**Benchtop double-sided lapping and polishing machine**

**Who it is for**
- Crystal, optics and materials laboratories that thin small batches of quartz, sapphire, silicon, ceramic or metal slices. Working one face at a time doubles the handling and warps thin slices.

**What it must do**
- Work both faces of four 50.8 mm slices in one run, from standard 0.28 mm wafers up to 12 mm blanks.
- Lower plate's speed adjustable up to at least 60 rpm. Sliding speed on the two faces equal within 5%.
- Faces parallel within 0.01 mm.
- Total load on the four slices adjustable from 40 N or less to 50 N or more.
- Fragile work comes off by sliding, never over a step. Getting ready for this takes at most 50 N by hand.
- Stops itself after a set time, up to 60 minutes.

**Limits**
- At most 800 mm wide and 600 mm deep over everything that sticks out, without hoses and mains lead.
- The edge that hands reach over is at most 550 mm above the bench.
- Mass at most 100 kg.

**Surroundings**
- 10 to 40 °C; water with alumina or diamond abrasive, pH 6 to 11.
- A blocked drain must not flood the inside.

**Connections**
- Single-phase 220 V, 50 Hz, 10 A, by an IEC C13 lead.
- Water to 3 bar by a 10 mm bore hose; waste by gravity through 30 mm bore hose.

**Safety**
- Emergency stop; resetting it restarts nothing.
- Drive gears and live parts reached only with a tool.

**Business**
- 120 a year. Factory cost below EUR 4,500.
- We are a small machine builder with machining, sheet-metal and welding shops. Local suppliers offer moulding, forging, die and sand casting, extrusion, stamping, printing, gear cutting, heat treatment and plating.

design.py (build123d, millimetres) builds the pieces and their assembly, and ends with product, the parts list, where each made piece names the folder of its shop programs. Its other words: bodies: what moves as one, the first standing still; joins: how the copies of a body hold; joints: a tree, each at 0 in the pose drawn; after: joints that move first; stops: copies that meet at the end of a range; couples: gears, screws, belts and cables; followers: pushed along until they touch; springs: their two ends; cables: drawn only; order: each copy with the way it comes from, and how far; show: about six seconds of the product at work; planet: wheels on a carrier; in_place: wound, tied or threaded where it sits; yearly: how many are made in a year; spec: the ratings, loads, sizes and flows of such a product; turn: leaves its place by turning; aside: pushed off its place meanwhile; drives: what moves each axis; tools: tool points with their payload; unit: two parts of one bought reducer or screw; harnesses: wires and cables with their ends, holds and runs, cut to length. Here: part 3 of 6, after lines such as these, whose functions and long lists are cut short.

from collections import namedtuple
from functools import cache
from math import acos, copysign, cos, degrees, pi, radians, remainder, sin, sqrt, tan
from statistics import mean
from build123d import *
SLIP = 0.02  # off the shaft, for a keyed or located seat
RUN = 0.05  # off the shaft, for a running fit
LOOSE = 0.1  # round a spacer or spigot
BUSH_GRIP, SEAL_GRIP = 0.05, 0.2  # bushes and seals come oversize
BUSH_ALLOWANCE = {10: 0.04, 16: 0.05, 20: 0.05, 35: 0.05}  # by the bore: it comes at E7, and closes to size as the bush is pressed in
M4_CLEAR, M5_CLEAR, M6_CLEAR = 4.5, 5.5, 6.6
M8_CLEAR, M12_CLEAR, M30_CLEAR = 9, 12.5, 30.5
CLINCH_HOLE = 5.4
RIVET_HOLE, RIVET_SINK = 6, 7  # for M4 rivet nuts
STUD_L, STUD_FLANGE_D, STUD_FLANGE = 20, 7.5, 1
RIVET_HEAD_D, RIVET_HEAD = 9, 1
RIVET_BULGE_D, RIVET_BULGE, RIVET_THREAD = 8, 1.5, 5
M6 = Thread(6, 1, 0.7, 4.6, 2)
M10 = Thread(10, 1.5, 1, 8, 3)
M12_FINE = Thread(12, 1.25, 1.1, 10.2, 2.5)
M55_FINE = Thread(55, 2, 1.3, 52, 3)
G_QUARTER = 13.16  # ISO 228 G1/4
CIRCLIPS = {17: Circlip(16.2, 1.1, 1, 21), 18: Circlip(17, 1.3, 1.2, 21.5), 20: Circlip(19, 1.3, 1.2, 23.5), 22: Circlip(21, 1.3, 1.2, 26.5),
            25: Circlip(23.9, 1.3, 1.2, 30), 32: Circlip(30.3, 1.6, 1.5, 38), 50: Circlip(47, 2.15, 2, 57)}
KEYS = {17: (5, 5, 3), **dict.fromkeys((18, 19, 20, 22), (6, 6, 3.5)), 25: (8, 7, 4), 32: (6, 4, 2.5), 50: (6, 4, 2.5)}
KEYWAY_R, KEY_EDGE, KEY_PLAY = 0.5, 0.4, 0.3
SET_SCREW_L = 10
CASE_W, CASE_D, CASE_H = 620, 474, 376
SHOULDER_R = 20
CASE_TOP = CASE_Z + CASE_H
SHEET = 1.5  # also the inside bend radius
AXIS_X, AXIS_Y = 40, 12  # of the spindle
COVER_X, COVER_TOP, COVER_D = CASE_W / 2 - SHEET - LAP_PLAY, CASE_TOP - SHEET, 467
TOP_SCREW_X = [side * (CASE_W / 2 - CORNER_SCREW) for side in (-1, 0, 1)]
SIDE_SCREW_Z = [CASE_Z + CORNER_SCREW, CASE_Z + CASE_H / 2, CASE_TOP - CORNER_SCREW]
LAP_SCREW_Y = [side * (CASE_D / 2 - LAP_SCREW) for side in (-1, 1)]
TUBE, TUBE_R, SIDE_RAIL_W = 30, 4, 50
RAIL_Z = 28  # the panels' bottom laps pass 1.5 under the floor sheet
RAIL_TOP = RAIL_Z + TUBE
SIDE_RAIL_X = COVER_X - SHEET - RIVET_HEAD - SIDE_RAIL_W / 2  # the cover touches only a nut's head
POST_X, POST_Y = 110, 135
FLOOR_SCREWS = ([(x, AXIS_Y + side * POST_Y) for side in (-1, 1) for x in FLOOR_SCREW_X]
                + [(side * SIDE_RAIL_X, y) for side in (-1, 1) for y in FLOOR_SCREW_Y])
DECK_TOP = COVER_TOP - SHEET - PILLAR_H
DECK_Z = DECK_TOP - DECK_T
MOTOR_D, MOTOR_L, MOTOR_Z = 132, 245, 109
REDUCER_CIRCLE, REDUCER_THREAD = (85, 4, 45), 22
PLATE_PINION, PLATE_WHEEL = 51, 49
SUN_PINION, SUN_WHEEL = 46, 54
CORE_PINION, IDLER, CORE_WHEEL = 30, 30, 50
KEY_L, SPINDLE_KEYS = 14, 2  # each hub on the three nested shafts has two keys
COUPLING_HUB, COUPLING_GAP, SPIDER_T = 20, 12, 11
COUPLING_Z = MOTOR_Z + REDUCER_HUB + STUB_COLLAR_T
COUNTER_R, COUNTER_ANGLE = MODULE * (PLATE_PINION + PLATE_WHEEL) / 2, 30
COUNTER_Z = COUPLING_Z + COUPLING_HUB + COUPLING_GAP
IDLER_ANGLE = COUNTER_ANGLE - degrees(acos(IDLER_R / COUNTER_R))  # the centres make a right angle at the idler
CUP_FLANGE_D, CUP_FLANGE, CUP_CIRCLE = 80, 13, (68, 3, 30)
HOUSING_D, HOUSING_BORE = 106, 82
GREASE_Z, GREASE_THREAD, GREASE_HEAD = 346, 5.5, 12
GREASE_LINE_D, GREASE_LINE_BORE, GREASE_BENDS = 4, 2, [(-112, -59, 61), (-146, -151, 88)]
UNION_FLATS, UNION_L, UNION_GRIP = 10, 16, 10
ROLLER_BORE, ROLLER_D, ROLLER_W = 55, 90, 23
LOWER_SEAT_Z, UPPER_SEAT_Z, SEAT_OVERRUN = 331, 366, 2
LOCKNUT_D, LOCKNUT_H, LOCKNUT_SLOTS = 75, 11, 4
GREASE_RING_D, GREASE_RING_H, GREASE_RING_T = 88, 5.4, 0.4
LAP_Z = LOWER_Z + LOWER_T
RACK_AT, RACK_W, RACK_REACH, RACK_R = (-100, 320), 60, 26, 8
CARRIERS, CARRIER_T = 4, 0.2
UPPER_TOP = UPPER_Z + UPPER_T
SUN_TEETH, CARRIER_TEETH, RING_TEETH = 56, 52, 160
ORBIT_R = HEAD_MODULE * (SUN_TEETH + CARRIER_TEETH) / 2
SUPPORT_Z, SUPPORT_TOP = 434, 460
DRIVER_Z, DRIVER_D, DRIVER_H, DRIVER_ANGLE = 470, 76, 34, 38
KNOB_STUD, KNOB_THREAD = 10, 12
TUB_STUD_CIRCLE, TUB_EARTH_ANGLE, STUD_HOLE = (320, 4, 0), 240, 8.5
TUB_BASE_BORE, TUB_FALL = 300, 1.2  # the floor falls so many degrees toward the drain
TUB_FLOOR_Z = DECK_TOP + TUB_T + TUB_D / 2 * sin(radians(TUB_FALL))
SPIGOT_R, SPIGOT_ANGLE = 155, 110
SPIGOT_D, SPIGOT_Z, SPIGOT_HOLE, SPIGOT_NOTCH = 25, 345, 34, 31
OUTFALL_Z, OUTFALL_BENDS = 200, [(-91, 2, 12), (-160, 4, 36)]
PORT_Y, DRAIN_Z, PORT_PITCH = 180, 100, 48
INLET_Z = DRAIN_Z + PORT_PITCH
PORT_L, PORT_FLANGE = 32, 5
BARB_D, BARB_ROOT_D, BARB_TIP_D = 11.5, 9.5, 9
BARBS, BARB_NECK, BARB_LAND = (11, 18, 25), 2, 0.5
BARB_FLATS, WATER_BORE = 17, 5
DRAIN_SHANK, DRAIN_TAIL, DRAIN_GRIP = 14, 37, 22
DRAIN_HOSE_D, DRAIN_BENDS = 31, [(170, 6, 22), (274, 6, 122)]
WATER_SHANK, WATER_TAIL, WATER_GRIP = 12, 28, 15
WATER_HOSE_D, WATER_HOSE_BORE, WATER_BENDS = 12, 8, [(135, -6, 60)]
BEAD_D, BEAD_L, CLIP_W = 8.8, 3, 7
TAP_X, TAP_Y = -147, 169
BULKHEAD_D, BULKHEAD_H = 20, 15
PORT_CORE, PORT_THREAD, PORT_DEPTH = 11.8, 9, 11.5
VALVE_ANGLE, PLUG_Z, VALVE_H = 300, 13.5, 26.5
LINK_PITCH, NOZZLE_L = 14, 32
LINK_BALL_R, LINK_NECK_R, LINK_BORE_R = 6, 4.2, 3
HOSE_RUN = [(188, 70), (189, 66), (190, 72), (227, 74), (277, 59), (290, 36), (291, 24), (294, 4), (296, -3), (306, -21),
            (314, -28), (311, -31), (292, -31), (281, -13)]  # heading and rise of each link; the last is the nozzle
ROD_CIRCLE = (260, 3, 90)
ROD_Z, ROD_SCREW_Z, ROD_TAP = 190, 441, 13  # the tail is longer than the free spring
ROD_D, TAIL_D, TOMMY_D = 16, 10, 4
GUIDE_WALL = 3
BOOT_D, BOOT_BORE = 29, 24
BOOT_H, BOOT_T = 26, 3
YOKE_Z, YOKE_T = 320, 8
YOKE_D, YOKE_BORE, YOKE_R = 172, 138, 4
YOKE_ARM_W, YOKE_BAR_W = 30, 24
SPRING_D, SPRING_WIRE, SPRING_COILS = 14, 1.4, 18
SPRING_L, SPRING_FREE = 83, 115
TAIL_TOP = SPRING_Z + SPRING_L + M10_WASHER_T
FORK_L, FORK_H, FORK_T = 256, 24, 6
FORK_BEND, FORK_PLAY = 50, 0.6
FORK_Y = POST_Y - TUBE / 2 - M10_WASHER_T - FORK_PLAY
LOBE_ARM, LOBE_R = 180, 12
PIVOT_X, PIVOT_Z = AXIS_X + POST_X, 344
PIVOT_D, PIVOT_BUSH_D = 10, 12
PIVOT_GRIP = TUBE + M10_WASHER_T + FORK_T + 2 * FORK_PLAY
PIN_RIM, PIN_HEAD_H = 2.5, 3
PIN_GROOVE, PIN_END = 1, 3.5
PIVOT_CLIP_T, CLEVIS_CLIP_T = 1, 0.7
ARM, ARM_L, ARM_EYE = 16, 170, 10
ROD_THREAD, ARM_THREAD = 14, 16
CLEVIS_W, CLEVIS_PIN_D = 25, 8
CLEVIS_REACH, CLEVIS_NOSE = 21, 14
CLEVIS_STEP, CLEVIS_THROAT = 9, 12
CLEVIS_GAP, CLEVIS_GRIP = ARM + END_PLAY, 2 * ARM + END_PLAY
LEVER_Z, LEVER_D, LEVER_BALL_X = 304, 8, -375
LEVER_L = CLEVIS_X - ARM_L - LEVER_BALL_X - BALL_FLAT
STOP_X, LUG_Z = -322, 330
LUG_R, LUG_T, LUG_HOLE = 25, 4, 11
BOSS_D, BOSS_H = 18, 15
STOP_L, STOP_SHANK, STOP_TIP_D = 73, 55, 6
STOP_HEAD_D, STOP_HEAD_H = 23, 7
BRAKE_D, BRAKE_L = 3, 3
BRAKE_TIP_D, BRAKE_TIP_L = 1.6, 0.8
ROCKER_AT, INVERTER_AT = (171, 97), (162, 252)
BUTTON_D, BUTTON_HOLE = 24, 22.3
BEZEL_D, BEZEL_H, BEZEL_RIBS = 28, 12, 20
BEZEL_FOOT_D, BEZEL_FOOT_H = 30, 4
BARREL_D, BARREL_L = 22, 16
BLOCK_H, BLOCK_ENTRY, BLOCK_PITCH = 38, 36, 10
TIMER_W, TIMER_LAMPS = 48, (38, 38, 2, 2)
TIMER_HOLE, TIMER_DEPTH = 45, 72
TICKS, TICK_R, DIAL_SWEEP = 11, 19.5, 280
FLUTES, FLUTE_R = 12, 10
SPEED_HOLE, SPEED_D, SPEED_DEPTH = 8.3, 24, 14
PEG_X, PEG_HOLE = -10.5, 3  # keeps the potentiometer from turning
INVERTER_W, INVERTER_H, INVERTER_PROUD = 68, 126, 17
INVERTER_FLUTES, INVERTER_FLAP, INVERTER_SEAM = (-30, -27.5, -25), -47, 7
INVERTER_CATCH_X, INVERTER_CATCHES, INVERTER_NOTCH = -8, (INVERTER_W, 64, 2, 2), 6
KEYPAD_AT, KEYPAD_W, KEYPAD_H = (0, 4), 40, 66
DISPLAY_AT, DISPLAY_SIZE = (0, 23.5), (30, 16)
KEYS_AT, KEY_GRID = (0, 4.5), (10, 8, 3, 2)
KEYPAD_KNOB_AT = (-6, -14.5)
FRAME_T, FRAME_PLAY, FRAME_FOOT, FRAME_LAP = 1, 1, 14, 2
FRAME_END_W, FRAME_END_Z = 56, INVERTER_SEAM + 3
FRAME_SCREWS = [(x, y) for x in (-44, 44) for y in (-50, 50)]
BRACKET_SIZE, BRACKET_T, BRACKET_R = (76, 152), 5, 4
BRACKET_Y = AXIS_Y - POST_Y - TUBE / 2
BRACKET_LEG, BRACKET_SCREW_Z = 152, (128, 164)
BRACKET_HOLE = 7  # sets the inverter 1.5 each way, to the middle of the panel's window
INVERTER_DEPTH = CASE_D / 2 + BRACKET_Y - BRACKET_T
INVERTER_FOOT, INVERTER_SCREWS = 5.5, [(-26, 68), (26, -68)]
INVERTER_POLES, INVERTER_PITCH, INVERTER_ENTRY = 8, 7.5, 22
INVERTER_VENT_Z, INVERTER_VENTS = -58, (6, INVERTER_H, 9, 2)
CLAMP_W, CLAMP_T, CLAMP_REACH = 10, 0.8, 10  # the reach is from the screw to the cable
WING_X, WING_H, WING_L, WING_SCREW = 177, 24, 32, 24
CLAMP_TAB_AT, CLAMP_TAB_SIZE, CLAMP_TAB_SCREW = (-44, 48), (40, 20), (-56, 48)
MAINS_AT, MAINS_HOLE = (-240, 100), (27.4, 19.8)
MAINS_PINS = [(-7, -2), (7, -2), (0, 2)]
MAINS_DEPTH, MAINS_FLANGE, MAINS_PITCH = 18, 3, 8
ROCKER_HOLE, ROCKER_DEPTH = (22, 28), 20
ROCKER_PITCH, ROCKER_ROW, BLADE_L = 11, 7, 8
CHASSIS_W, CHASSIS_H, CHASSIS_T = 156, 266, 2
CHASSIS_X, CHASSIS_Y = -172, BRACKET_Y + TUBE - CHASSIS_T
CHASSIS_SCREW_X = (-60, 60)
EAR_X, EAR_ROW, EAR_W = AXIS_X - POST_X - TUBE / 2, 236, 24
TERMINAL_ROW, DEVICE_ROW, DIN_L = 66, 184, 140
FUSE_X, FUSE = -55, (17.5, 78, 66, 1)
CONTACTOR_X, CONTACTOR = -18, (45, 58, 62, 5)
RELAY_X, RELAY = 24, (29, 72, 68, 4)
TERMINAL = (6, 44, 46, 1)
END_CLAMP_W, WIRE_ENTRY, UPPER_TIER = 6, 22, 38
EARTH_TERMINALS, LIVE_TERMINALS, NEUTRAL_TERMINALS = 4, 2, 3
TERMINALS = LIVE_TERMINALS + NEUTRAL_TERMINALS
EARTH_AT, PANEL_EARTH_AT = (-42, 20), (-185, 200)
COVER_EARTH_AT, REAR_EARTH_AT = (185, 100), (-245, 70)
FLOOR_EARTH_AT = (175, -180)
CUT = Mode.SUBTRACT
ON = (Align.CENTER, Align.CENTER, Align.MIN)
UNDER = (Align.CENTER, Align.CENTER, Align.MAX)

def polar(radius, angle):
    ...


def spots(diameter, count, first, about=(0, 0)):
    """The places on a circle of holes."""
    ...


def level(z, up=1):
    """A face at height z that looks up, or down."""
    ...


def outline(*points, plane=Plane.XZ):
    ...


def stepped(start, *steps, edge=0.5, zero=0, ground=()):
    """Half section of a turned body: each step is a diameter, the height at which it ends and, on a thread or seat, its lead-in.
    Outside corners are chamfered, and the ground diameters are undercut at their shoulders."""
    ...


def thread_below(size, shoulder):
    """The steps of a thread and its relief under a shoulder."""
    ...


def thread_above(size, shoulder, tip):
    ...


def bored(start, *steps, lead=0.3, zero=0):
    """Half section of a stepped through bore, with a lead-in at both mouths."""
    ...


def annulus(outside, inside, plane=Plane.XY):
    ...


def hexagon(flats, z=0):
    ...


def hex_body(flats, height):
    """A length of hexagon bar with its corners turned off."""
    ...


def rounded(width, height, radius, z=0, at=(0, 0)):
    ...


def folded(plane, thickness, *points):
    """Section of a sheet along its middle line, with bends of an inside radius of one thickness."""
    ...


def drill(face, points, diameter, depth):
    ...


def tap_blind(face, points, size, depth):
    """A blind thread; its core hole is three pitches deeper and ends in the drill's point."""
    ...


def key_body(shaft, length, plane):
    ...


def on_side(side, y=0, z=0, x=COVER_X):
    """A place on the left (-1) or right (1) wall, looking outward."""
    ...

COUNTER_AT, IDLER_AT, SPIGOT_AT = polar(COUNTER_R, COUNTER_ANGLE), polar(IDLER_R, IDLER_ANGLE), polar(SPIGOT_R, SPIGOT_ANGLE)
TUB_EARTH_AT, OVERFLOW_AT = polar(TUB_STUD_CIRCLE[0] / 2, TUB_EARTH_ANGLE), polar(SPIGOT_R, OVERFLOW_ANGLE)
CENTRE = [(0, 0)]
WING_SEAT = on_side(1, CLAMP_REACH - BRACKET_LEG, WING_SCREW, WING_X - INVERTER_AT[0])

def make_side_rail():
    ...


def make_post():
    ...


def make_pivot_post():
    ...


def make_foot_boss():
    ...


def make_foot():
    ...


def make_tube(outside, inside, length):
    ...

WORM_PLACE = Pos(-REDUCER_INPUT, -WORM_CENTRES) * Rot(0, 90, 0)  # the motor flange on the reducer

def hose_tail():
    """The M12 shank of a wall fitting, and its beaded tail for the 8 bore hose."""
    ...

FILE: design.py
def make_inlet_barb():
    root, crest = BARB_ROOT_D / 2, BARB_D / 2
    barbs = [point for z in BARBS for point in ((root, z - BARB_NECK), (root, z), (crest, z), (crest, z + BARB_LAND))]  # takes a 10 bore hose
    with BuildPart() as barb:
        revolve(hose_tail())
        add(hex_body(BARB_FLATS, PORT_FLANGE))
        revolve(outline((0, PORT_FLANGE), (root, PORT_FLANGE), *barbs[1:], (BARB_TIP_D / 2, PORT_L), (0, PORT_L)))
        Hole(WATER_BORE / 2)
    return barb.part


def make_hose_bulkhead():
    with BuildPart() as bulkhead:
        revolve(hose_tail())
        revolve(stepped(0, (BULKHEAD_D, BULKHEAD_H), edge=0.8))
        drill(level(BULKHEAD_H), CENTRE, G_QUARTER, PORT_THREAD)
        drill(level(BULKHEAD_H), CENTRE, PORT_CORE, PORT_DEPTH)
        Hole(WATER_BORE / 2)
    return bulkhead.part


def make_hose(outside, inside, start, heading, through, end, leaving, grip):
    """A hose that lies straight over the tail at each end."""
    first, last = Vector(start) + Vector(heading) * grip, Vector(end) - Vector(leaving) * grip
    with BuildPart() as hose:
        with BuildLine() as way:
            Line(start, first)
            Spline(first, *through, last, tangents=(heading, leaving))
            Line(last, end)
        sweep(annulus(outside, inside, Plane(start, z_dir=heading)), way.wire())
    return hose.part


def make_supply_hose():  # from the inlet's place on the wall
    gap = WATER_TAIL - WATER_GRIP
    top = (TAP_X + COVER_X, TAP_Y - PORT_Y, COVER_TOP - gap - INLET_Z)
    return make_hose(WATER_HOSE_D, WATER_HOSE_BORE, (gap, 0, 0), (1, 0, 0), WATER_BENDS, top, (0, 0, 1), WATER_GRIP + 5)


def make_drain_hose():  # from the drain's place on the wall
    top = (AXIS_X + SPIGOT_AT[0] + COVER_X, AXIS_Y + SPIGOT_AT[1] - PORT_Y, SPIGOT_Z + DRAIN_GRIP - DRAIN_Z)
    return make_hose(DRAIN_HOSE_D, SPIGOT_D, (DRAIN_TAIL - DRAIN_GRIP, 0, 0), (1, 0, 0), DRAIN_BENDS, top, (0, 0, 1), DRAIN_GRIP + 4)


def make_overflow_hose():  # from its stub's place on the wall; it falls all the way, behind the post
    top = (AXIS_X + OVERFLOW_AT[0] - COVER_X, AXIS_Y + OVERFLOW_AT[1] - PORT_Y, SPIGOT_Z + DRAIN_GRIP - OUTFALL_Z)
    return make_hose(DRAIN_HOSE_D, SPIGOT_D, (DRAIN_GRIP - DRAIN_TAIL, 0, 0), (-1, 0, 0), OUTFALL_BENDS, top, (0, 0, 1), DRAIN_GRIP + 4)


def make_grease_bulkhead():  # takes the nipple outside and the line's union inside
    with BuildPart() as bulkhead:
        revolve(stepped(-WATER_SHANK, *thread_below(M12_FINE, 0), edge=0))
        add(hex_body(BARB_FLATS, GREASE_HEAD))
        Hole(M6.d / 2)
    return bulkhead.part


def make_grease_line():  # from the nipple's place on the wall
    gap = UNION_L - UNION_GRIP
    port = (AXIS_X + HOUSING_D / 2 + gap - COVER_X, AXIS_Y - PORT_Y, GREASE_Z - OUTFALL_Z - PORT_PITCH)
    return make_hose(GREASE_LINE_D, GREASE_LINE_BORE, (-WATER_SHANK - gap, 0, 0), (-1, 0, 0), GREASE_BENDS, port, (-1, 0, 0), 2 * UNION_GRIP)


def link_ball(centre):
    """The ball end of a jointed hose part, cut off flat."""
    with BuildSketch(Plane.XZ) as sketch:
        with Locations((0, centre)):
            Circle(LINK_BALL_R)
        with Locations((0, centre + 4)):
            Rectangle(LINK_BALL_R, 9, align=(Align.MIN, Align.MAX), mode=Mode.INTERSECT)
    return sketch.sketch


LINK_NECK = sqrt(LINK_BALL_R**2 - LINK_NECK_R**2)


def make_hose_link():
    with BuildPart() as link:
        revolve(outline((0, -1.7), (7.4, -1.7), (8, -0.5), (8, 3), (LINK_NECK_R, LINK_PITCH - LINK_NECK), (0, LINK_PITCH - LINK_NECK)))
        revolve(link_ball(LINK_PITCH))
        Sphere(LINK_BALL_R + SLIP, mode=CUT)
        Hole(LINK_BORE_R)
    return link.part


def make_nozzle():
    with BuildPart() as nozzle:
        revolve(outline((0, -1.7), (7.6, -1.7), (8.3, -0.5), (8.3, 4), (5.5, 11), (3.5, NOZZLE_L), (0, NOZZLE_L)))
        Sphere(LINK_BALL_R + SLIP, mode=CUT)
        Cone(LINK_BORE_R, 1.6, NOZZLE_L, align=ON, mode=CUT)
    return nozzle.part


def make_valve_body():
    with BuildPart() as body:
        revolve(stepped(-8, (G_QUARTER, 0), (14, PLUG_Z), (2 * LINK_NECK_R, VALVE_H), edge=0))
        revolve(link_ball(VALVE_H))
        with Locations(on_side(1, 0, PLUG_Z, 0)):
            Cylinder(7.5, 18)
            Cylinder(4.5, 18, mode=CUT)
        Hole(2.5)
    return body.part


def make_valve_plug():
    with BuildPart() as plug:
        revolve(stepped(-12, (14, -9), (9, 9), (15, 12.5)))
        extrude(rounded(27, 4, 1.9, -12), -8)  # the wing stands along the flow when open
        drill(Plane.YZ.offset(5), CENTRE, 5, 10)
    return plug.part


def make_hose_clip(hose):
    with BuildPart() as clip:
        with BuildSketch():
            for band, mode in ((0.6, Mode.ADD), (0, CUT)):
                Circle(hose / 2 + band, mode=mode)
                Rectangle(3 + 2 * band, hose / 2 + 3 + band, align=(Align.CENTER, Align.MIN), mode=mode)  # the pinched ear
        extrude(amount=CLIP_W)
    return clip.part


# ================================================================ ring lift
def make_lift_rod():
    top = SUPPORT_Z - BOOT_T
    with BuildPart() as rod:
        revolve(stepped(ROD_Z, (TAIL_D - RUN, TAIL_TOP), *thread_below(M12_FINE, YOKE_Z + YOKE_T), (ROD_D - RUN, top), zero=ROD_Z))
        drill(on_side(1, 0, YOKE_Z + 2 * YOKE_T - ROD_Z, ROD_D / 2), CENTRE, TOMMY_D, ROD_D)  # a bar holds the rod while its nut is tightened
        tap_blind(level(top - ROD_Z), CENTRE, 6, ROD_TAP)
    return rod.part


def make_rod_boot():  # a cup that overlaps the standpipe
    with BuildPart() as boot:
        revolve(stepped(-BOOT_H, (BOOT_D, 0)))
        revolve(bored(-BOOT_H, (BOOT_BORE, -BOOT_T), (M6_CLEAR, 0)), mode=CUT)
    return boot.part


def make_lift_spring():
    return make_tube(SPRING_D, SPRING_D - 2 * SPRING_WIRE, SPRING_L)


def make_yoke():
    diameter, count, first = ROD_CIRCLE
    with BuildPart() as yoke:
        with BuildSketch() as plan:
            Circle(YOKE_D / 2)
            with PolarLocations(diameter / 4, count, first):
                SlotCenterToCenter(diameter / 2, YOKE_ARM_W)
            with Locations((POST_X - LOBE_ARM, 0)):  # the fork's lobes bear on this bar
                Rectangle(YOKE_BAR_W, 2 * FORK_Y + 2)
            fillet([corner for corner in plan.vertices() if all(corner.distance_to((*rod, 0)) > YOKE_ARM_W / 2 + 1 for rod in spots(*ROD_CIRCLE))], YOKE_R)
            Circle(YOKE_BORE / 2, mode=CUT)
        extrude(amount=YOKE_T)
        drill(level(YOKE_T), spots(*ROD_CIRCLE), M12_CLEAR, YOKE_T)
    return yoke.part


def make_lever_fork():
    with BuildPart() as fork:
        with BuildSketch():
            for inset, mode in ((0, Mode.ADD), (FORK_T, CUT)):
                RectangleRounded(2 * (FORK_L - inset), 2 * (FORK_Y - inset), FORK_BEND + FORK_T - inset, mode=mode)
        extrude(amount=FORK_H, both=True)
        with BuildSketch(Plane.XZ):
            Circle(FORK_H / 2)
            Rectangle(FORK_L, FORK_H, align=(Align.MAX, Align.CENTER))
            with Locations((-LOBE_ARM, YOKE_Z + YOKE_T + LOBE_R - PIVOT_Z)):
                Circle(LOBE_R)
            Circle(PIVOT_BUSH_D / 2, mode=CUT)
        extrude(amount=FORK_Y, both=True, mode=Mode.INTERSECT)
    return fork.part


def make_headed_pin(diameter, grip, clip):  # grooved for a DIN 6799 clip
    with BuildPart() as pin:
        revolve(stepped(-grip - PIN_END, (diameter - RUN, -grip - clip - RUN), (diameter - 2 * PIN_GROOVE, -grip), (diameter - RUN, 0),
                        (diameter + 2 * PIN_RIM, PIN_HEAD_H)))
    return pin.part


def make_pivot_pin():
    return make_headed_pin(PIVOT_D, PIVOT_GRIP, PIVOT_CLIP_T)


def make_clevis_pin():
    return make_headed_pin(CLEVIS_PIN_D, CLEVIS_GRIP, CLEVIS_CLIP_T)


def make_lever_clevis():
    top = PIVOT_Z + FORK_H / 2 - LEVER_Z
    with BuildPart() as clevis:
        extrude(outline((-CLEVIS_NOSE, -ARM), (CLEVIS_REACH, -ARM), (CLEVIS_REACH, top), (CLEVIS_STEP, top), (CLEVIS_STEP, ARM), (-CLEVIS_NOSE, ARM)), CLEVIS_W / 2, both=True)
        with Locations((CLEVIS_THROAT, 0)):
            Box(CLEVIS_THROAT + CLEVIS_NOSE, CLEVIS_W, CLEVIS_GAP, align=(Align.MAX, Align.CENTER, Align.CENTER), mode=CUT)
        drill(level(ARM), CENTRE, CLEVIS_PIN_D, 2 * ARM)
    return clevis.part


def make_lever_arm():
    with BuildPart() as arm:
        with Locations((-ARM_L, 0)):
            Box(ARM_L + ARM_EYE, ARM, ARM, align=(Align.MIN, Align.CENTER, Align.CENTER))
        drill(level(ARM / 2), CENTRE, CLEVIS_PIN_D, ARM)
        tap_blind(on_side(-1, x=ARM_L), CENTRE, 8, ARM_THREAD)
    return arm.part


def make_lever_rod():  # 200 N on the knob bend its thread with 500 MPa, half the yield of 17-4PH in condition H1025
    with BuildPart() as rod:
        revolve(stepped(-ROD_THREAD, (LEVER_D, LEVER_L, 0.8), *thread_above(M6, LEVER_L, LEVER_L + KNOB_STUD)))
    return rod.part


def make_stop_lug():
    with BuildPart() as lug:
        with BuildSketch():
            with Locations((-COVER_X - STOP_X, 0)):
                Circle(LUG_R)
                Rectangle(LUG_R, 2 * LUG_R, align=(Align.MIN, Align.CENTER), mode=CUT)
            Circle(LUG_HOLE / 2, mode=CUT)
        extrude(amount=LUG_T)
    return lug.part


def make_stop_boss():
    with BuildPart() as boss:
        revolve(stepped(0, (BOSS_D, BOSS_H)))
        revolve(bored(0, (M10.d, BOSS_H)), mode=CUT)
        drill(Plane.ZX.offset(BOSS_D / 2), [(BOSS_H / 2, 0)], BRAKE_D, BOSS_D / 2)  # takes the brake screw
    return boss.part


def make_brake_screw():  # its nylon tip presses on the stop screw's thread, so that the ring's height stays set
    with BuildPart() as screw:
        revolve(stepped(0, (BRAKE_TIP_D, BRAKE_TIP_L), (BRAKE_D, BRAKE_TIP_L + BRAKE_L), edge=0.3))
        extrude(hexagon(1.5, BRAKE_TIP_L + BRAKE_L), -1.2, mode=CUT)
    return screw.part


def make_stop_screw():
    with BuildPart() as screw:
        revolve(stepped(0, *thread_below(M10, STOP_SHANK), (STOP_HEAD_D, STOP_SHANK + STOP_HEAD_H), (STOP_TIP_D, STOP_L), edge=0.7))  # knurled head
    return screw.part


# ================================================================ controls and electrics
def make_button_bezel():
    with BuildPart() as bezel:
        revolve(stepped(-BARREL_L, (BARREL_D, 0), (BEZEL_FOOT_D, BEZEL_FOOT_H), (BEZEL_D, BEZEL_H), edge=0.8))
        with Locations(level(BEZEL_FOOT_H + 1)), PolarLocations(BEZEL_D / 2, BEZEL_RIBS):  # ribs for the fingers
            Box(1, 1.6, BEZEL_H - BEZEL_FOOT_H - 2, align=ON, mode=CUT)
        drill(level(BEZEL_H), CENTRE, BUTTON_D, BEZEL_H - 2)
    return bezel.part


def make_button_cap():
    with BuildPart() as cap:
        revolve(stepped(5, (BUTTON_D - LOOSE, BEZEL_H + 0.5), edge=0.6))
    return cap.part


def make_mushroom_head():
    with BuildPart() as head:
        with BuildSketch(Plane.XZ):
            with BuildLine():
                Polyline((0, 29), (0, 6), (11.95, 6), (11.95, 16.5), (14, 16.5), (14, 22), (19, 22), (19, 26))
                RadiusArc((0, 29), (19, 26), 62)
            make_face()
        revolve()
    return head.part


def make_contact_block():  # with the collar that screws on the button's barrel
    with BuildPart() as block:
        Cylinder(15, 8, align=UNDER)
        extrude(rounded(30, BLOCK_H, 2, -8), -36)
        with Locations(level(-BLOCK_ENTRY)), GridLocations(BLOCK_PITCH, BLOCK_H, 2, 2):
            Box(4.5, 16, 5, mode=CUT)
        drill(level(0), CENTRE, BARREL_D, BARREL_L)
    return block.part


def make_timer_case():
    with BuildPart() as case:
        extrude(rounded(TIMER_W, TIMER_W, 1.5), 6)
        Box(TIMER_HOLE - 0.2, TIMER_HOLE - 0.2, TIMER_DEPTH, align=UNDER)
        Cylinder(20.5, 8, align=ON)
        drill(level(8), CENTRE, 6, 12)
        drill(level(6), GridLocations(*TIMER_LAMPS).local_locations, 4, 1)  # lamps and range selectors
        with Locations(level(8)), PolarLocations(TICK_R, TICKS, 90 - DIAL_SWEEP / 2, DIAL_SWEEP, endpoint=True):
            Box(1.6, 0.5, 0.6, mode=CUT)
    return case.part


def make_timer_dial():
    with BuildPart() as dial:
        revolve(stepped(-3.9, (6 - RUN, 8), (37, 14), edge=0.8))
        extrude(annulus(31, 12, Plane.XY.offset(14)), -3.5, mode=CUT)
        extrude(rounded(2, 11, 0.5, 10, (0, 10.5)), 2)  # pointer
    return dial.part


def make_timer_clamp():
    with BuildPart() as clamp:
        extrude(rounded(50, 58, 2), -12)
        Box(TIMER_HOLE - 0.2, TIMER_HOLE - 0.2, 12, align=UNDER, mode=CUT)
    return clamp.part


def make_potentiometer():
    with BuildPart() as body:
        revolve(stepped(-SPEED_DEPTH, (SPEED_D, -SHEET), (8, 5)))
        with Locations((PEG_X, 0)):
            Cylinder(PEG_HOLE / 2 - 0.2, SHEET, align=UNDER)
        drill(level(5), CENTRE, 6 + RUN, 15)
    return body.part


def make_potentiometer_shaft():
    with BuildPart() as shaft:
        revolve(stepped(-10, (6, 16)))
    return shaft.part


def make_speed_knob():
    with BuildPart() as knob:
        revolve(outline((0, 0.5), (13.5, 0.5), (13.5, 3), (9.5, 6.5), (8.5, 19), (7.5, 20), (0, 20)))
        with Locations(level(7)), PolarLocations(FLUTE_R, FLUTES):
            Cylinder(1.8, 13, align=ON, mode=CUT)
        drill(level(0, -1), CENTRE, 14, 5.5)
        drill(level(0, -1), CENTRE, 6, 16)
    return knob.part


def snap_body(hole, depth):
    """The body of a snap-in panel part, with a barb at the top and the bottom."""
    width, height = hole[0] - 0.2, hole[1] - 0.2
    Box(width, height, depth, align=UNDER)
    for side in (-1, 1):
        extrude(outline((side * height / 2, -SHEET), (side * (height / 2 + 0.6), -SHEET), (side * height / 2, -8), plane=Plane.YZ), 4, both=True)


def make_rocker_case():
    with BuildPart() as case:
        extrude(rounded(25, 31, 1), 2)
        snap_body(ROCKER_HOLE, ROCKER_DEPTH)
        extrude(rounded(18, 25, 0.5, 2), -10, mode=CUT)
        drill(Plane.YZ.offset(10.2), CENTRE, 3, 20.4)
        with Locations(level(-ROCKER_DEPTH)), GridLocations(ROCKER_PITCH, 2 * ROCKER_ROW, 2, 2):  # blades
            Box(6.3, 0.8, BLADE_L, align=UNDER)
    return case.part


def make_rocker():
    with BuildPart() as rocker:
        extrude(outline((-10.5, -3), (10.5, -3), (11, 7.5), (0, 4.5), (-11, 3), plane=Plane.YZ), 8.9, both=True)
        Cylinder(1.5 - SLIP, 20.2, rotation=(0, 90, 0))
    return rocker.part


def make_mains_inlet():
    with BuildPart() as inlet:
        extrude(rounded(31, 23, 2), MAINS_FLANGE)
        snap_body(MAINS_HOLE, MAINS_DEPTH)
        extrude(outline((-12.2, -8.2), (12.2, -8.2), (12.2, 3), (7, 8.2), (-7, 8.2), (-12.2, 3), plane=Plane.XY.offset(MAINS_FLANGE)), 17, dir=(0, 0, -1), mode=CUT)
        with Locations(*MAINS_PINS):
            Box(2, 4, 14, align=UNDER)
        with Locations(level(-MAINS_DEPTH)), GridLocations(MAINS_PITCH, 0, 3, 1):
            Box(4.8, 0.8, BLADE_L, align=UNDER)
    return inlet.part


def make_inverter():
    face = INVERTER_PROUD
    with BuildPart() as inverter:
        with BuildSketch(Plane.XZ):  # the front is bowed each side of the keypad
            with BuildLine():
                Polyline((22, face), (0, face), (0, -INVERTER_DEPTH), (INVERTER_W / 2, -INVERTER_DEPTH), (INVERTER_W / 2, face - 4))
                RadiusArc((22, face), (INVERTER_W / 2, face - 4), 20)
            make_face()
            mirror(about=Plane.YZ)
        extrude(amount=INVERTER_H / 2, both=True)
        extrude(rounded(INVERTER_W, INVERTER_H + 20, 3, -INVERTER_DEPTH), INVERTER_FOOT)  # heat sink foot
        drill(level(INVERTER_FOOT - INVERTER_DEPTH), INVERTER_SCREWS, M4_CLEAR, INVERTER_FOOT)
        with BuildSketch(Plane.XY.offset(face)):  # seam round the keypad, and finger notches
            with Locations(KEYPAD_AT):
                RectangleRounded(KEYPAD_W, KEYPAD_H, 2)
                with GridLocations(KEYPAD_W + 2, 0, 2, 1):
                    SlotOverall(11, 5, rotation=90)
                RectangleRounded(KEYPAD_W - 1.6, KEYPAD_H - 1.6, 1.5, mode=CUT)
        extrude(amount=-1.5, mode=CUT)
        extrude(rounded(*DISPLAY_SIZE, 0.5, face, DISPLAY_AT), -1, mode=CUT)
        with BuildSketch(Plane.XY.offset(face)):  # keys
            with Locations(KEYS_AT), GridLocations(*KEY_GRID):
                RectangleRounded(8, 4.5, 1)
        extrude(amount=1)
        with Locations(level(INVERTER_VENT_Z)), GridLocations(*INVERTER_VENTS):  # vents
            Box(2.5, 4, 50, mode=CUT)
        with Locations(level(-INVERTER_ENTRY)), GridLocations(INVERTER_PITCH, INVERTER_H, INVERTER_POLES, 2):  # terminals: control above, power below
            Box(5, 16, 5, mode=CUT)
        with Locations(*[(x, 0, face) for x in INVERTER_FLUTES]):
            Box(0.8, INVERTER_H, 5, mode=CUT)
        with Locations((0, INVERTER_FLAP, face)):  # seams of the terminal flap and of the front cover
            Box(INVERTER_W, 0.6, 9, mode=CUT)
        with Locations(level(INVERTER_SEAM)), GridLocations(INVERTER_W, 0, 2, 1):
            Box(1.2, INVERTER_H, 0.6, mode=CUT)
        with Locations((INVERTER_CATCH_X, INVERTER_H / 2, INVERTER_SEAM)):  # catch of the terminal cover
            Box(22, 2, 4, mode=CUT)
        with Locations(level(INVERTER_SEAM)), GridLocations(*INVERTER_CATCHES):  # catches of the front cover, and the notches to prise it off
            Box(2, INVERTER_NOTCH, 3, mode=CUT)
        with Locations((0, -INVERTER_H / 2, INVERTER_SEAM)), GridLocations(INVERTER_W, 0, 2, 1):
            Box(INVERTER_NOTCH, INVERTER_NOTCH, INVERTER_NOTCH, mode=CUT)
        drill(level(face), [KEYPAD_KNOB_AT], 6, 5)
    return inverter.part


def make_inverter_display():
    with BuildPart() as display:
        extrude(rounded(*DISPLAY_SIZE, 0.5), -1)
    return display.part

def make_inverter_knob():
    with BuildPart() as knob:
        revolve(stepped(-5, (6, 0), (11, 8), edge=0.7))
    return knob.part


def make_inverter_frame():  # keeps the clip-on front and the keypad on; its folded ends keep them from sliding out
    t, wall, end = FRAME_T, INVERTER_W / 2 + FRAME_PLAY + FRAME_T / 2, INVERTER_H / 2 + FRAME_PLAY + FRAME_T / 2
    top = INVERTER_PROUD + FRAME_PLAY + t / 2
    with BuildPart() as frame:
        extrude(folded(Plane.XZ, t, (-wall - FRAME_FOOT, t / 2), (-wall, t / 2), (-wall, top), (wall, top), (wall, t / 2), (wall + FRAME_FOOT, t / 2)), end - 2.5 * t, both=True)
        extrude(folded(Plane.YZ, t, (-end, FRAME_END_Z), (-end, top), (end, top), (end, FRAME_END_Z)), FRAME_END_W / 2, both=True)
        extrude(rounded(KEYPAD_W - 2 * FRAME_LAP, KEYPAD_H - 2 * FRAME_LAP, 2, top + t, KEYPAD_AT), -2 * t, mode=CUT)
        drill(level(t), FRAME_SCREWS, M4_CLEAR, t)
    return frame.part


def make_inverter_bracket():
    t, post, wing = BRACKET_T, PIVOT_X - INVERTER_AT[0], WING_X - INVERTER_AT[0]
    with BuildPart() as bracket:
        with BuildSketch() as plan:
            Rectangle(*BRACKET_SIZE)
            with Locations((post, 0)):
                Rectangle(TUBE, BRACKET_LEG, align=(Align.CENTER, Align.MAX))
            with Locations(CLAMP_TAB_AT):
                Rectangle(*CLAMP_TAB_SIZE)
            fillet(plan.vertices(), BRACKET_R)
        extrude(amount=t)
        extrude(folded(Plane.XZ.offset(BRACKET_LEG - WING_H / 2), t, (post, t / 2), (wing - t / 2, t / 2), (wing - t / 2, WING_L)), WING_H / 2, both=True)
        drill(WING_SEAT, CENTRE, 4, t)
        drill(level(t), [*INVERTER_SCREWS, CLAMP_TAB_SCREW], 4, t)
        drill(level(t), [(post, z - INVERTER_AT[1]) for z in BRACKET_SCREW_Z], BRACKET_HOLE, t)
    return bracket.part


def cable_way(cable):
    """Where a cable lies in its screen clamp, along y."""
    return Pos(CLAMP_REACH, 0, CLAMP_T + cable / 2)


def make_screen_clamp(cable):  # a bare metal P-clip, which its screw draws shut on the braid
    with BuildPart() as clamp:
        with Locations((-CLAMP_W / 2, 0)):
            Box(CLAMP_REACH + CLAMP_W / 2, CLAMP_W, 2 * CLAMP_T, align=(Align.MIN, Align.CENTER, Align.MIN))
        with Locations(cable_way(cable) * Rot(90, 0, 0)):
            Cylinder(cable / 2 + CLAMP_T, CLAMP_W)
            Cylinder(cable / 2, CLAMP_W, mode=CUT)
        drill(level(2 * CLAMP_T), CENTRE, M4_CLEAR, 2 * CLAMP_T)
    return clamp.part


def make_electric_plate():
    t, reach = CHASSIS_T, EAR_X - CHASSIS_X
    with BuildPart() as plate:
        extrude(folded(Plane.YZ, t, (CHASSIS_H, -t / 2), (t / 2, -t / 2), (t / 2, TUBE - t)), CHASSIS_W / 2, both=True)
        extrude(folded(Plane.XZ.offset(-EAR_ROW), t, (0, -t / 2), (reach - t / 2, -t / 2), (reach - t / 2, TUBE - 3 * t)), EAR_W / 2, both=True)
        drill(Plane.YZ.offset(reach), [(EAR_ROW, TUBE / 2 - t)], M5_CLEAR, t)
        drill(level(0), [(x, y) for x in CHASSIS_SCREW_X for y in (TERMINAL_ROW, DEVICE_ROW)], CLINCH_HOLE, t)
        drill(Plane.ZX.offset(t), [(TUBE / 2 - t, x) for x in CHASSIS_SCREW_X], M5_CLEAR, t)
    return plate.part


def make_din_rail():  # EN 60715, 35 x 7.5
    half = [(13.5, 0), (13.5, 6.5), (17.5, 6.5), (17.5, 7.5), (12.5, 7.5), (12.5, 1)]
    with BuildPart() as rail:
        extrude(outline(*half, *[(-y, z) for y, z in half[::-1]], plane=Plane.YZ), DIN_L / 2, both=True)
        drill(level(1), [(x, 0) for x in CHASSIS_SCREW_X], M4_CLEAR, 1)
    return rail.part


@cache
def make_tie_mount():
    with BuildPart() as mount:
        extrude(rounded(19, 19, 2), 1.5)
        Box(9, 5, 5, align=ON)
        with Locations(level(1.5)):
            Box(5, 5, 2, align=ON, mode=CUT)
    return mount.part


def rail_claws(width):
    """The groove by which a device clips on the 35 rail."""
    extrude(outline((-17.5, 5), (17.5, 5), (17, 6.5), (17.5, 6.5), (17.5, 7.5), (-17.5, 7.5), (-17.5, 6.5), (-17, 6.5), plane=Plane.YZ), width, both=True, mode=CUT)


def make_rail_device(width, height, depth, poles, tiers=(WIRE_ENTRY,)):
    shoulder = depth - 14
    with BuildPart() as device:
        extrude(rounded(width, height, 0.5, 5), shoulder - 5)
        extrude(rounded(width, height - 26, 0.5, shoulder), depth - shoulder)
        rail_claws(width)
        with Locations(level(shoulder)), GridLocations(width / poles, height - 13, poles, 2):  # terminal screws
            Cylinder(2, 5, align=UNDER, mode=CUT)
        with Locations(*map(level, tiers)), GridLocations(width / poles, height, poles, 2):  # wire entries
            Box(4.5, 16, 5, mode=CUT)
    return device.part


def make_terminal():
    with BuildPart() as terminal:
        add(make_rail_device(*TERMINAL))
        drill(level(TERMINAL[2]), CENTRE, 3, 16)  # shaft for a bridge
    return terminal.part


def make_terminal_bridge(poles):
    with BuildPart() as bridge:
        extrude(rounded(poles * TERMINAL[0] - 1, 4, 0.5), 3)
        with GridLocations(TERMINAL[0], 0, poles, 1):
            Cylinder(1.5 + SLIP, 15, align=UNDER)
    return bridge.part


def make_end_clamp():
    with BuildPart() as clamp:
        extrude(rounded(END_CLAMP_W, 44, 0.5, 5), 28)
        rail_claws(END_CLAMP_W)
        extrude(rounded(4, 20, 0.5, 33), -1.5, mode=CUT)  # takes a marker
    return clamp.part


# ================================================================ standard parts
@cache
def make_cap_screw(size, length):
    head, key = {4: (7, 3), 5: (8.5, 4), 6: (10, 5), 8: (13, 6)}[size]
    with BuildPart() as screw:
        revolve(stepped(-length, (size, 0), (head, size), edge=0.4))
        extrude(hexagon(key, size), -0.55 * size, mode=CUT)
    return screw.part


@cache
def make_button_screw(length):
    with BuildPart() as screw:
        with BuildSketch(Plane.XZ):
            with BuildLine():
                Polyline((1.6, 2.2), (0, 2.2), (0, -length), (2, -length), (2, 0), (3.8, 0), (3.8, 0.3))
                RadiusArc((1.6, 2.2), (3.8, 0.3), 4.5)
            make_face()
        revolve()
        extrude(hexagon(2.5, 2.2), -1.5, mode=CUT)
    return screw.part


@cache
def make_countersunk_screw(length):
    with BuildPart() as screw:
        revolve(outline((0, -length), (2, -length), (2, -2.48), (4.48, 0), (0, 0)))
        extrude(hexagon(2.5), -1.8, mode=CUT)
    return screw.part


@cache
def make_hex_bolt(size, length, flats, head):
    with BuildPart() as bolt:
        Cylinder(size / 2, length, align=UNDER)
        extrude(hexagon(flats), head)
    return bolt.part


def make_set_screw():
    with BuildPart() as screw:
        revolve(stepped(-SET_SCREW_L, (5, 0)))
        extrude(hexagon(2.5), -3, mode=CUT)
    return screw.part


def make_weld_stud():
    with BuildPart() as stud:
        revolve(stepped(0, (STUD_FLANGE_D, STUD_FLANGE), (M6.d, STUD_L, M6.lead), edge=0))
    return stud.part


def make_nut(size, flats, height):
    with BuildPart() as nut:
        extrude(hexagon(flats), height)
        Hole(size / 2)
    return nut.part


def make_clinch_nut():
    with BuildPart() as nut:
        revolve(stepped(-0.9, (5.4, 0), (7.9, 2), edge=0))
        Hole(2)
    return nut.part


@cache
def make_rivet_nut(wall, flush=True):
    bulge = -wall - RIVET_BULGE
    with BuildPart() as nut:
        revolve(stepped(bulge - RIVET_THREAD, (RIVET_HOLE, bulge), (RIVET_BULGE_D, -wall), (RIVET_HOLE, 0), edge=0))
        if flush:
            Cone(RIVET_HOLE / 2, RIVET_SINK / 2, (RIVET_SINK - RIVET_HOLE) / 2, align=UNDER)
        else:
            Cylinder(RIVET_HEAD_D / 2, RIVET_HEAD, align=ON)
        revolve(bored(bulge - RIVET_THREAD, (4, bulge), (M4_CLEAR, RIVET_HEAD), lead=0), mode=CUT)
    return nut.part


def make_locknut():
    bore, r = M55_FINE.d / 2, LOCKNUT_D / 2
    with BuildPart() as nut:
        revolve(outline((bore, 0), (r, 0), (r, LOCKNUT_H - 3), (r - 4, LOCKNUT_H), (bore, LOCKNUT_H)))
        with PolarLocations(r, LOCKNUT_SLOTS):
            Box(6, 7, LOCKNUT_H, align=ON, mode=CUT)
    return nut.part


def make_key(shaft, length):
    with BuildPart() as key:
        add(key_body(shaft, length, Plane.YZ))
        chamfer(key.faces().filter_by(Axis.X).edges(), KEY_EDGE)
    return key.part


def make_end_key(shaft, length):
    """DIN 6885 form AB, with its square end at z = 0."""
    with BuildPart() as key:
        add(make_key(shaft, 2 * length))
        split(bisect_by=Plane.XY, keep=Keep.BOTTOM)
    return key.part


def make_circlip(outside, inside, thickness, gap=3):
    with BuildPart() as clip:
        extrude(annulus(outside, inside), thickness)
        Box(outside, gap, thickness, align=(Align.MAX, Align.CENTER, Align.MIN), mode=CUT)
    return clip.part


@cache
def make_shaft_circlip(shaft):
    clip = CIRCLIPS[shaft]
    return make_circlip(clip.back, clip.groove, clip.thickness)


@cache
def make_flanged_bush(bore):
    with BuildPart() as bush:
        revolve(stepped(-7, (bore + 2 * GUIDE_WALL + BUSH_GRIP, 0), (bore + 4 * GUIDE_WALL, GUIDE_WALL), edge=0.3))
        Hole((bore + BUSH_ALLOWANCE[bore]) / 2)
    return bush.part


@cache
def make_ring(outside, bore, length, edge=0.3):
    with BuildPart() as ring:
        revolve(stepped(0, (outside, length), edge=edge))
        revolve(bored(0, (bore, length), lead=edge), mode=CUT)
    return ring.part


@cache
def make_sealed_ring(outside, inside, width):
    """A ball bearing's outer ring with its two seals, which lie below its faces."""
    with BuildPart() as ring:
        add(make_ring(outside, inside, width))
        for face in (level(width), level(0, -1)):
            drill(face, CENTRE, outside - 4.5, 0.5)
    return ring.part


def make_bush(outside, bore, length):
    return make_ring(outside + BUSH_GRIP, bore + BUSH_ALLOWANCE[bore], length)


def make_lip_seal(bore, outside, width):
    r, big = bore / 2, (outside + SEAL_GRIP) / 2
    with BuildPart() as seal:
        revolve(outline((r + 1.5, 0), (big - 0.6, 0), (big, 1), (big, width), (big - 1.5, width), (big - 1.5, 2), (r + 3, 2), (r + 2, width - 1), (r - 0.1, width - 1), (r - 0.1, width - 2)))
    return seal.part


def make_grease_nipple():
    with BuildPart() as nipple:
        revolve(stepped(-GREASE_THREAD, (6, 0), (4.5, 6), (6.5, 10.5, 1)))
        extrude(hexagon(7), 3)
        Hole(1)
    return nipple.part


def make_grease_union():  # with its nut and olive in one
    with BuildPart() as union:
        revolve(stepped(-GREASE_THREAD, (6, 0), (8, UNION_L)))
        extrude(hexagon(UNION_FLATS), 4)
        extrude(hexagon(UNION_FLATS, UNION_L), -UNION_GRIP)
        drill(level(UNION_L), CENTRE, GREASE_LINE_D, UNION_GRIP)
        Hole(GREASE_LINE_BORE / 2)
    return union.part


def make_o_ring():
    with BuildPart() as ring:
        Torus(29, 1)
    return ring.part


def make_grease_ring():
    """Clamped under the lower cone; its rim runs close to the cup and keeps the grease in."""
    with BuildPart() as ring:
        extrude(annulus(GREASE_RING_D, ROLLER_BORE), -GREASE_RING_T)
        extrude(annulus(GREASE_RING_D, GREASE_RING_D - 2 * GREASE_RING_T), GREASE_RING_H)
    return ring.part


def make_roller_cone():
    with BuildPart() as cone:
        revolve(outline((27.5, 0), (37, 0), (42, 17.5), (42, 20), (35, 20), (35, ROLLER_W), (28.5, ROLLER_W), (27.5, ROLLER_W - 1)))
    return cone.part


def make_roller_cup():
    with BuildPart() as cup:
        revolve(outline((37.05, 0), (44, 0), (45, 1), (45, 17.5), (42.05, 17.5)))
    return cup.part


# ================================================================ places
def meshed(angle, teeth, toward, mate_teeth):
    """How far the gear is turned that lies toward this one, whose first tooth stands at angle."""
    return toward + 180 + (180 - (angle - toward) * teeth) / mate_teeth


IDLER_TURN = meshed(DRIVER_ANGLE, CORE_WHEEL, IDLER_ANGLE, IDLER)
COUNTER_TURN = remainder(meshed(IDLER_TURN, IDLER, IDLER_ANGLE + 90, CORE_PINION), 360 / CORE_PINION)
SUN_TURN = meshed(COUNTER_TURN, SUN_PINION, COUNTER_ANGLE + 180, SUN_WHEEL) % (360 / SUN_WHEEL)
PLATE_TURN = meshed(COUNTER_TURN, PLATE_PINION, COUNTER_ANGLE + 180, PLATE_WHEEL) % (360 / PLATE_WHEEL)
CARRIER_ANGLES = [(SUN_TURN * SUN_TEETH - 180) / (SUN_TEETH + RING_TEETH) + 360 * k / CARRIERS for k in range(CARRIERS)]
FLIP = Rot(180, 0, 0)


def at(z, spot=(0, 0), turn=0):
    """A place at height z, measured in plan from the spindle's axis."""
    return Location((AXIS_X + spot[0], AXIS_Y + spot[1], z), (0, 0, turn))


def on_counter(z):
    return at(z, COUNTER_AT, COUNTER_TURN)


def on_plate(z):
    return at(z, turn=PLATE_TURN)


def on_sun(z):
    return at(z, turn=SUN_TURN)


def on_core(z):
    return at(z, turn=DRIVER_ANGLE)


def in_seat(shaft):
    return Pos(shaft / 2 - KEYS[shaft][2], 0, 0)


def on_key(shaft):
    """A set screw whose tip bears on the key."""
    return in_seat(shaft) * on_side(1, x=KEYS[shaft][1] + SET_SCREW_L)


def on_front(spot=(0, 0), out=0, y=-CASE_D / 2):
    return Location((spot[0], y - out, spot[1]), (90, 0, 0))


def behind_front(spot):
    return on_front(spot, -SHEET) * FLIP


def on_chassis(x, row, out=0):
    return on_front((CHASSIS_X + x, RAIL_TOP + row), out, CHASSIS_Y)


def lap_places(wall, top):
    """Where the panels are screwed to the cover, looking outward: the top, the left side, the right side."""
    return ([Pos(x, y, top) for y in LAP_SCREW_Y for x in TOP_SCREW_X]
            + [on_side(side, y, z, wall) for side in (-1, 1) for y in LAP_SCREW_Y for z in SIDE_SCREW_Z])


def hose_places():
    places, joint = [], (VALVE * level(VALVE_H)).position
    for heading, rise in HOSE_RUN:
        places.append(Pos(joint) * Rot(0, 0, heading) * Rot(0, 90 - rise, 0))
        joint = (places[-1] * level(LINK_PITCH)).position
    return places


REAR = Rot(0, 0, 180) * on_front()
SHOULDERS = [Location((side * (CASE_W / 2 - SHOULDER_R), CASE_TOP - SHOULDER_R, 0), (0, 0, turn)) for side, turn in ((1, 0), (-1, 90))]
TAP = Pos(TAP_X, TAP_Y, COVER_TOP)
VALVE = TAP * level(BULKHEAD_H) * Rot(0, 0, VALVE_ANGLE)
PLUG = VALVE * on_side(1, 0, PLUG_Z, 0)
*LINKS, NOZZLE = hose_places()
DRAIN, INLET = on_side(-1, PORT_Y, DRAIN_Z), on_side(-1, PORT_Y, INLET_Z)
OUTFALL = on_side(1, PORT_Y, OUTFALL_Z) * Rot(0, 0, 180)
STUBS, GREASE_POINT = (DRAIN, OUTFALL), OUTFALL * Pos(PORT_PITCH, 0)
REDUCER = at(MOTOR_Z, COUNTER_AT)
REDUCER_BOLTS = PolarLocations(REDUCER_CIRCLE[0] / 2, *REDUCER_CIRCLE[1:]).locations
MOTOR = REDUCER * WORM_PLACE
CARRIER_PLACES = [at(LAP_Z, polar(ORBIT_R, angle), meshed(SUN_TURN, SUN_TEETH, angle, CARRIER_TEETH)) for angle in CARRIER_ANGLES]
DOGS = [on_core(UPPER_TOP) * Rot(0, 0, turn) for turn in (0, 180)]
PIVOTS = [at(PIVOT_Z, (POST_X, side * (POST_Y + TUBE / 2))) * Rot(-side * 90, 0, 0) for side in (-1, 1)]
CUP = at(DECK_Z - CUP_FLANGE, COUNTER_AT)
KEY_TURNS = PolarLocations(0, SPINDLE_KEYS).locations
TUB_FLOOR = at(TUB_FLOOR_Z, turn=SPIGOT_ANGLE) * Rot(0, TUB_FALL, 0) * Rot(0, 0, -SPIGOT_ANGLE)
RACK = Pos(COVER_X, *RACK_AT)
HUBS = [on_counter(COUPLING_Z), on_counter(COUNTER_Z + COUPLING_HUB) * FLIP]
ROLLERS = [at(LOWER_SEAT_Z) * FLIP, at(UPPER_SEAT_Z)]
RODS = spots(*ROD_CIRCLE)
STUDS = [at(DECK_TOP, spot) * FLIP for spot in spots(*TUB_STUD_CIRCLE)]
EARTHS = [on_chassis(*EARTH_AT), behind_front(PANEL_EARTH_AT), on_side(1, *COVER_EARTH_AT) * level(-SHEET) * FLIP, REAR * Pos(*REAR_EARTH_AT, -SHEET) * FLIP,
          Pos(*FLOOR_EARTH_AT, RAIL_Z)]
TUB_EARTH = at(DECK_Z, TUB_EARTH_AT) * FLIP  # the tub's stud passes through the deck, so one lug earths both
EARTH_LUGS = [place * level(STUD_FLANGE) for place in EARTHS] + [TUB_EARTH]
UNDER_RAILS = [Pos(x, y, RAIL_Z) * FLIP for x, y in FLOOR_SCREWS]
CHASSIS_FEET = [Pos(CHASSIS_X + x, AXIS_Y - POST_Y, RAIL_TOP) for x in CHASSIS_SCREW_X]
EAR = on_side(-1, AXIS_Y - POST_Y, RAIL_TOP + EAR_ROW, -EAR_X)
BRACKET_SEATS = [on_front((PIVOT_X, z), 0, BRACKET_Y) for z in BRACKET_SCREW_Z]
DIN_SEATS = [on_chassis(x, row) for row in (TERMINAL_ROW, DEVICE_ROW) for x in CHASSIS_SCREW_X]
TERMINAL_X = [CONTACTOR_X + TERMINAL[0] * (k - (EARTH_TERMINALS + TERMINALS - 1) / 2) for k in range(EARTH_TERMINALS + TERMINALS)]
LIVE_X, NEUTRAL_X = TERMINAL_X[EARTH_TERMINALS:-NEUTRAL_TERMINALS], TERMINAL_X[-NEUTRAL_TERMINALS:]
END_CLAMPS = [on_chassis(x + side * (size[0] + END_CLAMP_W) / 2, row) for x, side, size, row in (
    (TERMINAL_X[0], -1, TERMINAL, TERMINAL_ROW), (TERMINAL_X[-1], 1, TERMINAL, TERMINAL_ROW), (FUSE_X, -1, FUSE, DEVICE_ROW), (RELAY_X, 1, RELAY, DEVICE_ROW))]
STRIP = (len(TERMINAL_X) * TERMINAL[0], *TERMINAL[1:3], len(TERMINAL_X))
UPRIGHT = Rot(0, 0, 90)
BRACKET = on_front(INVERTER_AT, 0, BRACKET_Y)
MOTOR_CLAMP, SPEED_CLAMP = BRACKET * WING_SEAT * UPRIGHT, BRACKET * Pos(*CLAMP_TAB_SCREW, BRACKET_T)
TIES = {  # the wires lie along each mount's x
    "top": (on_chassis(62, 254), "Electric plate-1"), "middle": (on_chassis(56, 117), "Electric plate-1"), "low": (on_chassis(36, 20), "Electric plate-1"),
    "post high": (on_front((AXIS_X - POST_X, 255), 0, BRACKET_Y) * UPRIGHT, "Post-1"), "post low": (on_front((AXIS_X - POST_X, 115), 0, BRACKET_Y) * UPRIGHT, "Post-1"),
    "signal": (on_front((AXIS_X - POST_X, 335), 0, BRACKET_Y), "Post-1"), "deck": (at(DECK_Z, (32, -172), -15) * FLIP, "Deck-1"),
    "rail left": (on_front((0, RAIL_Z + TUBE / 2), 0, BRACKET_Y), "Front rail-1"), "rail middle": (on_front((90, RAIL_Z + TUBE / 2), 0, BRACKET_Y), "Front rail-1"),
    "rail right": (Pos(235, AXIS_Y - POST_Y, RAIL_TOP) * UPRIGHT, "Front rail-1"), "rail end": (on_front((180, RAIL_Z + TUBE / 2), 0, BRACKET_Y), "Front rail-1"),
    "rail start": (on_front((-45, RAIL_Z + TUBE / 2), 0, BRACKET_Y), "Front rail-1"), "drop": (on_front((PIVOT_X, 85), 0, BRACKET_Y) * UPRIGHT, "Pivot post-1"),
    "side": (Pos(SIDE_RAIL_X - 8, 140, RAIL_TOP) * UPRIGHT, "Side rail-2"), "side middle": (Pos(SIDE_RAIL_X - 8, 5, RAIL_TOP) * UPRIGHT, "Side rail-2"),
    "panel left": (behind_front((-165, 170)), "Front panel-1"), "panel right": (behind_front((-25, 195)), "Front panel-1"),
    "panel": (behind_front((-98, 180)), "Front panel-1"), "speed tie": (behind_front((37, 100)) * UPRIGHT, "Front panel-1"),
    "rocker tie": (behind_front((110, 75)), "Front panel-1"), "stop tie": (behind_front((-98, 255)) * UPRIGHT, "Front panel-1"),
    "relay tie": (on_chassis(62, 216) * UPRIGHT, "Electric plate-1"),
    "speed low": (on_side(-1, AXIS_Y - POST_Y, 165, TUBE / 2 - PIVOT_X), "Pivot post-1"),
}

if __name__ == "__main__":
    side_rail, post, pivot_post, foot_boss, foot = make_side_rail(), make_post(), make_pivot_post(), make_foot_boss(), make_foot()
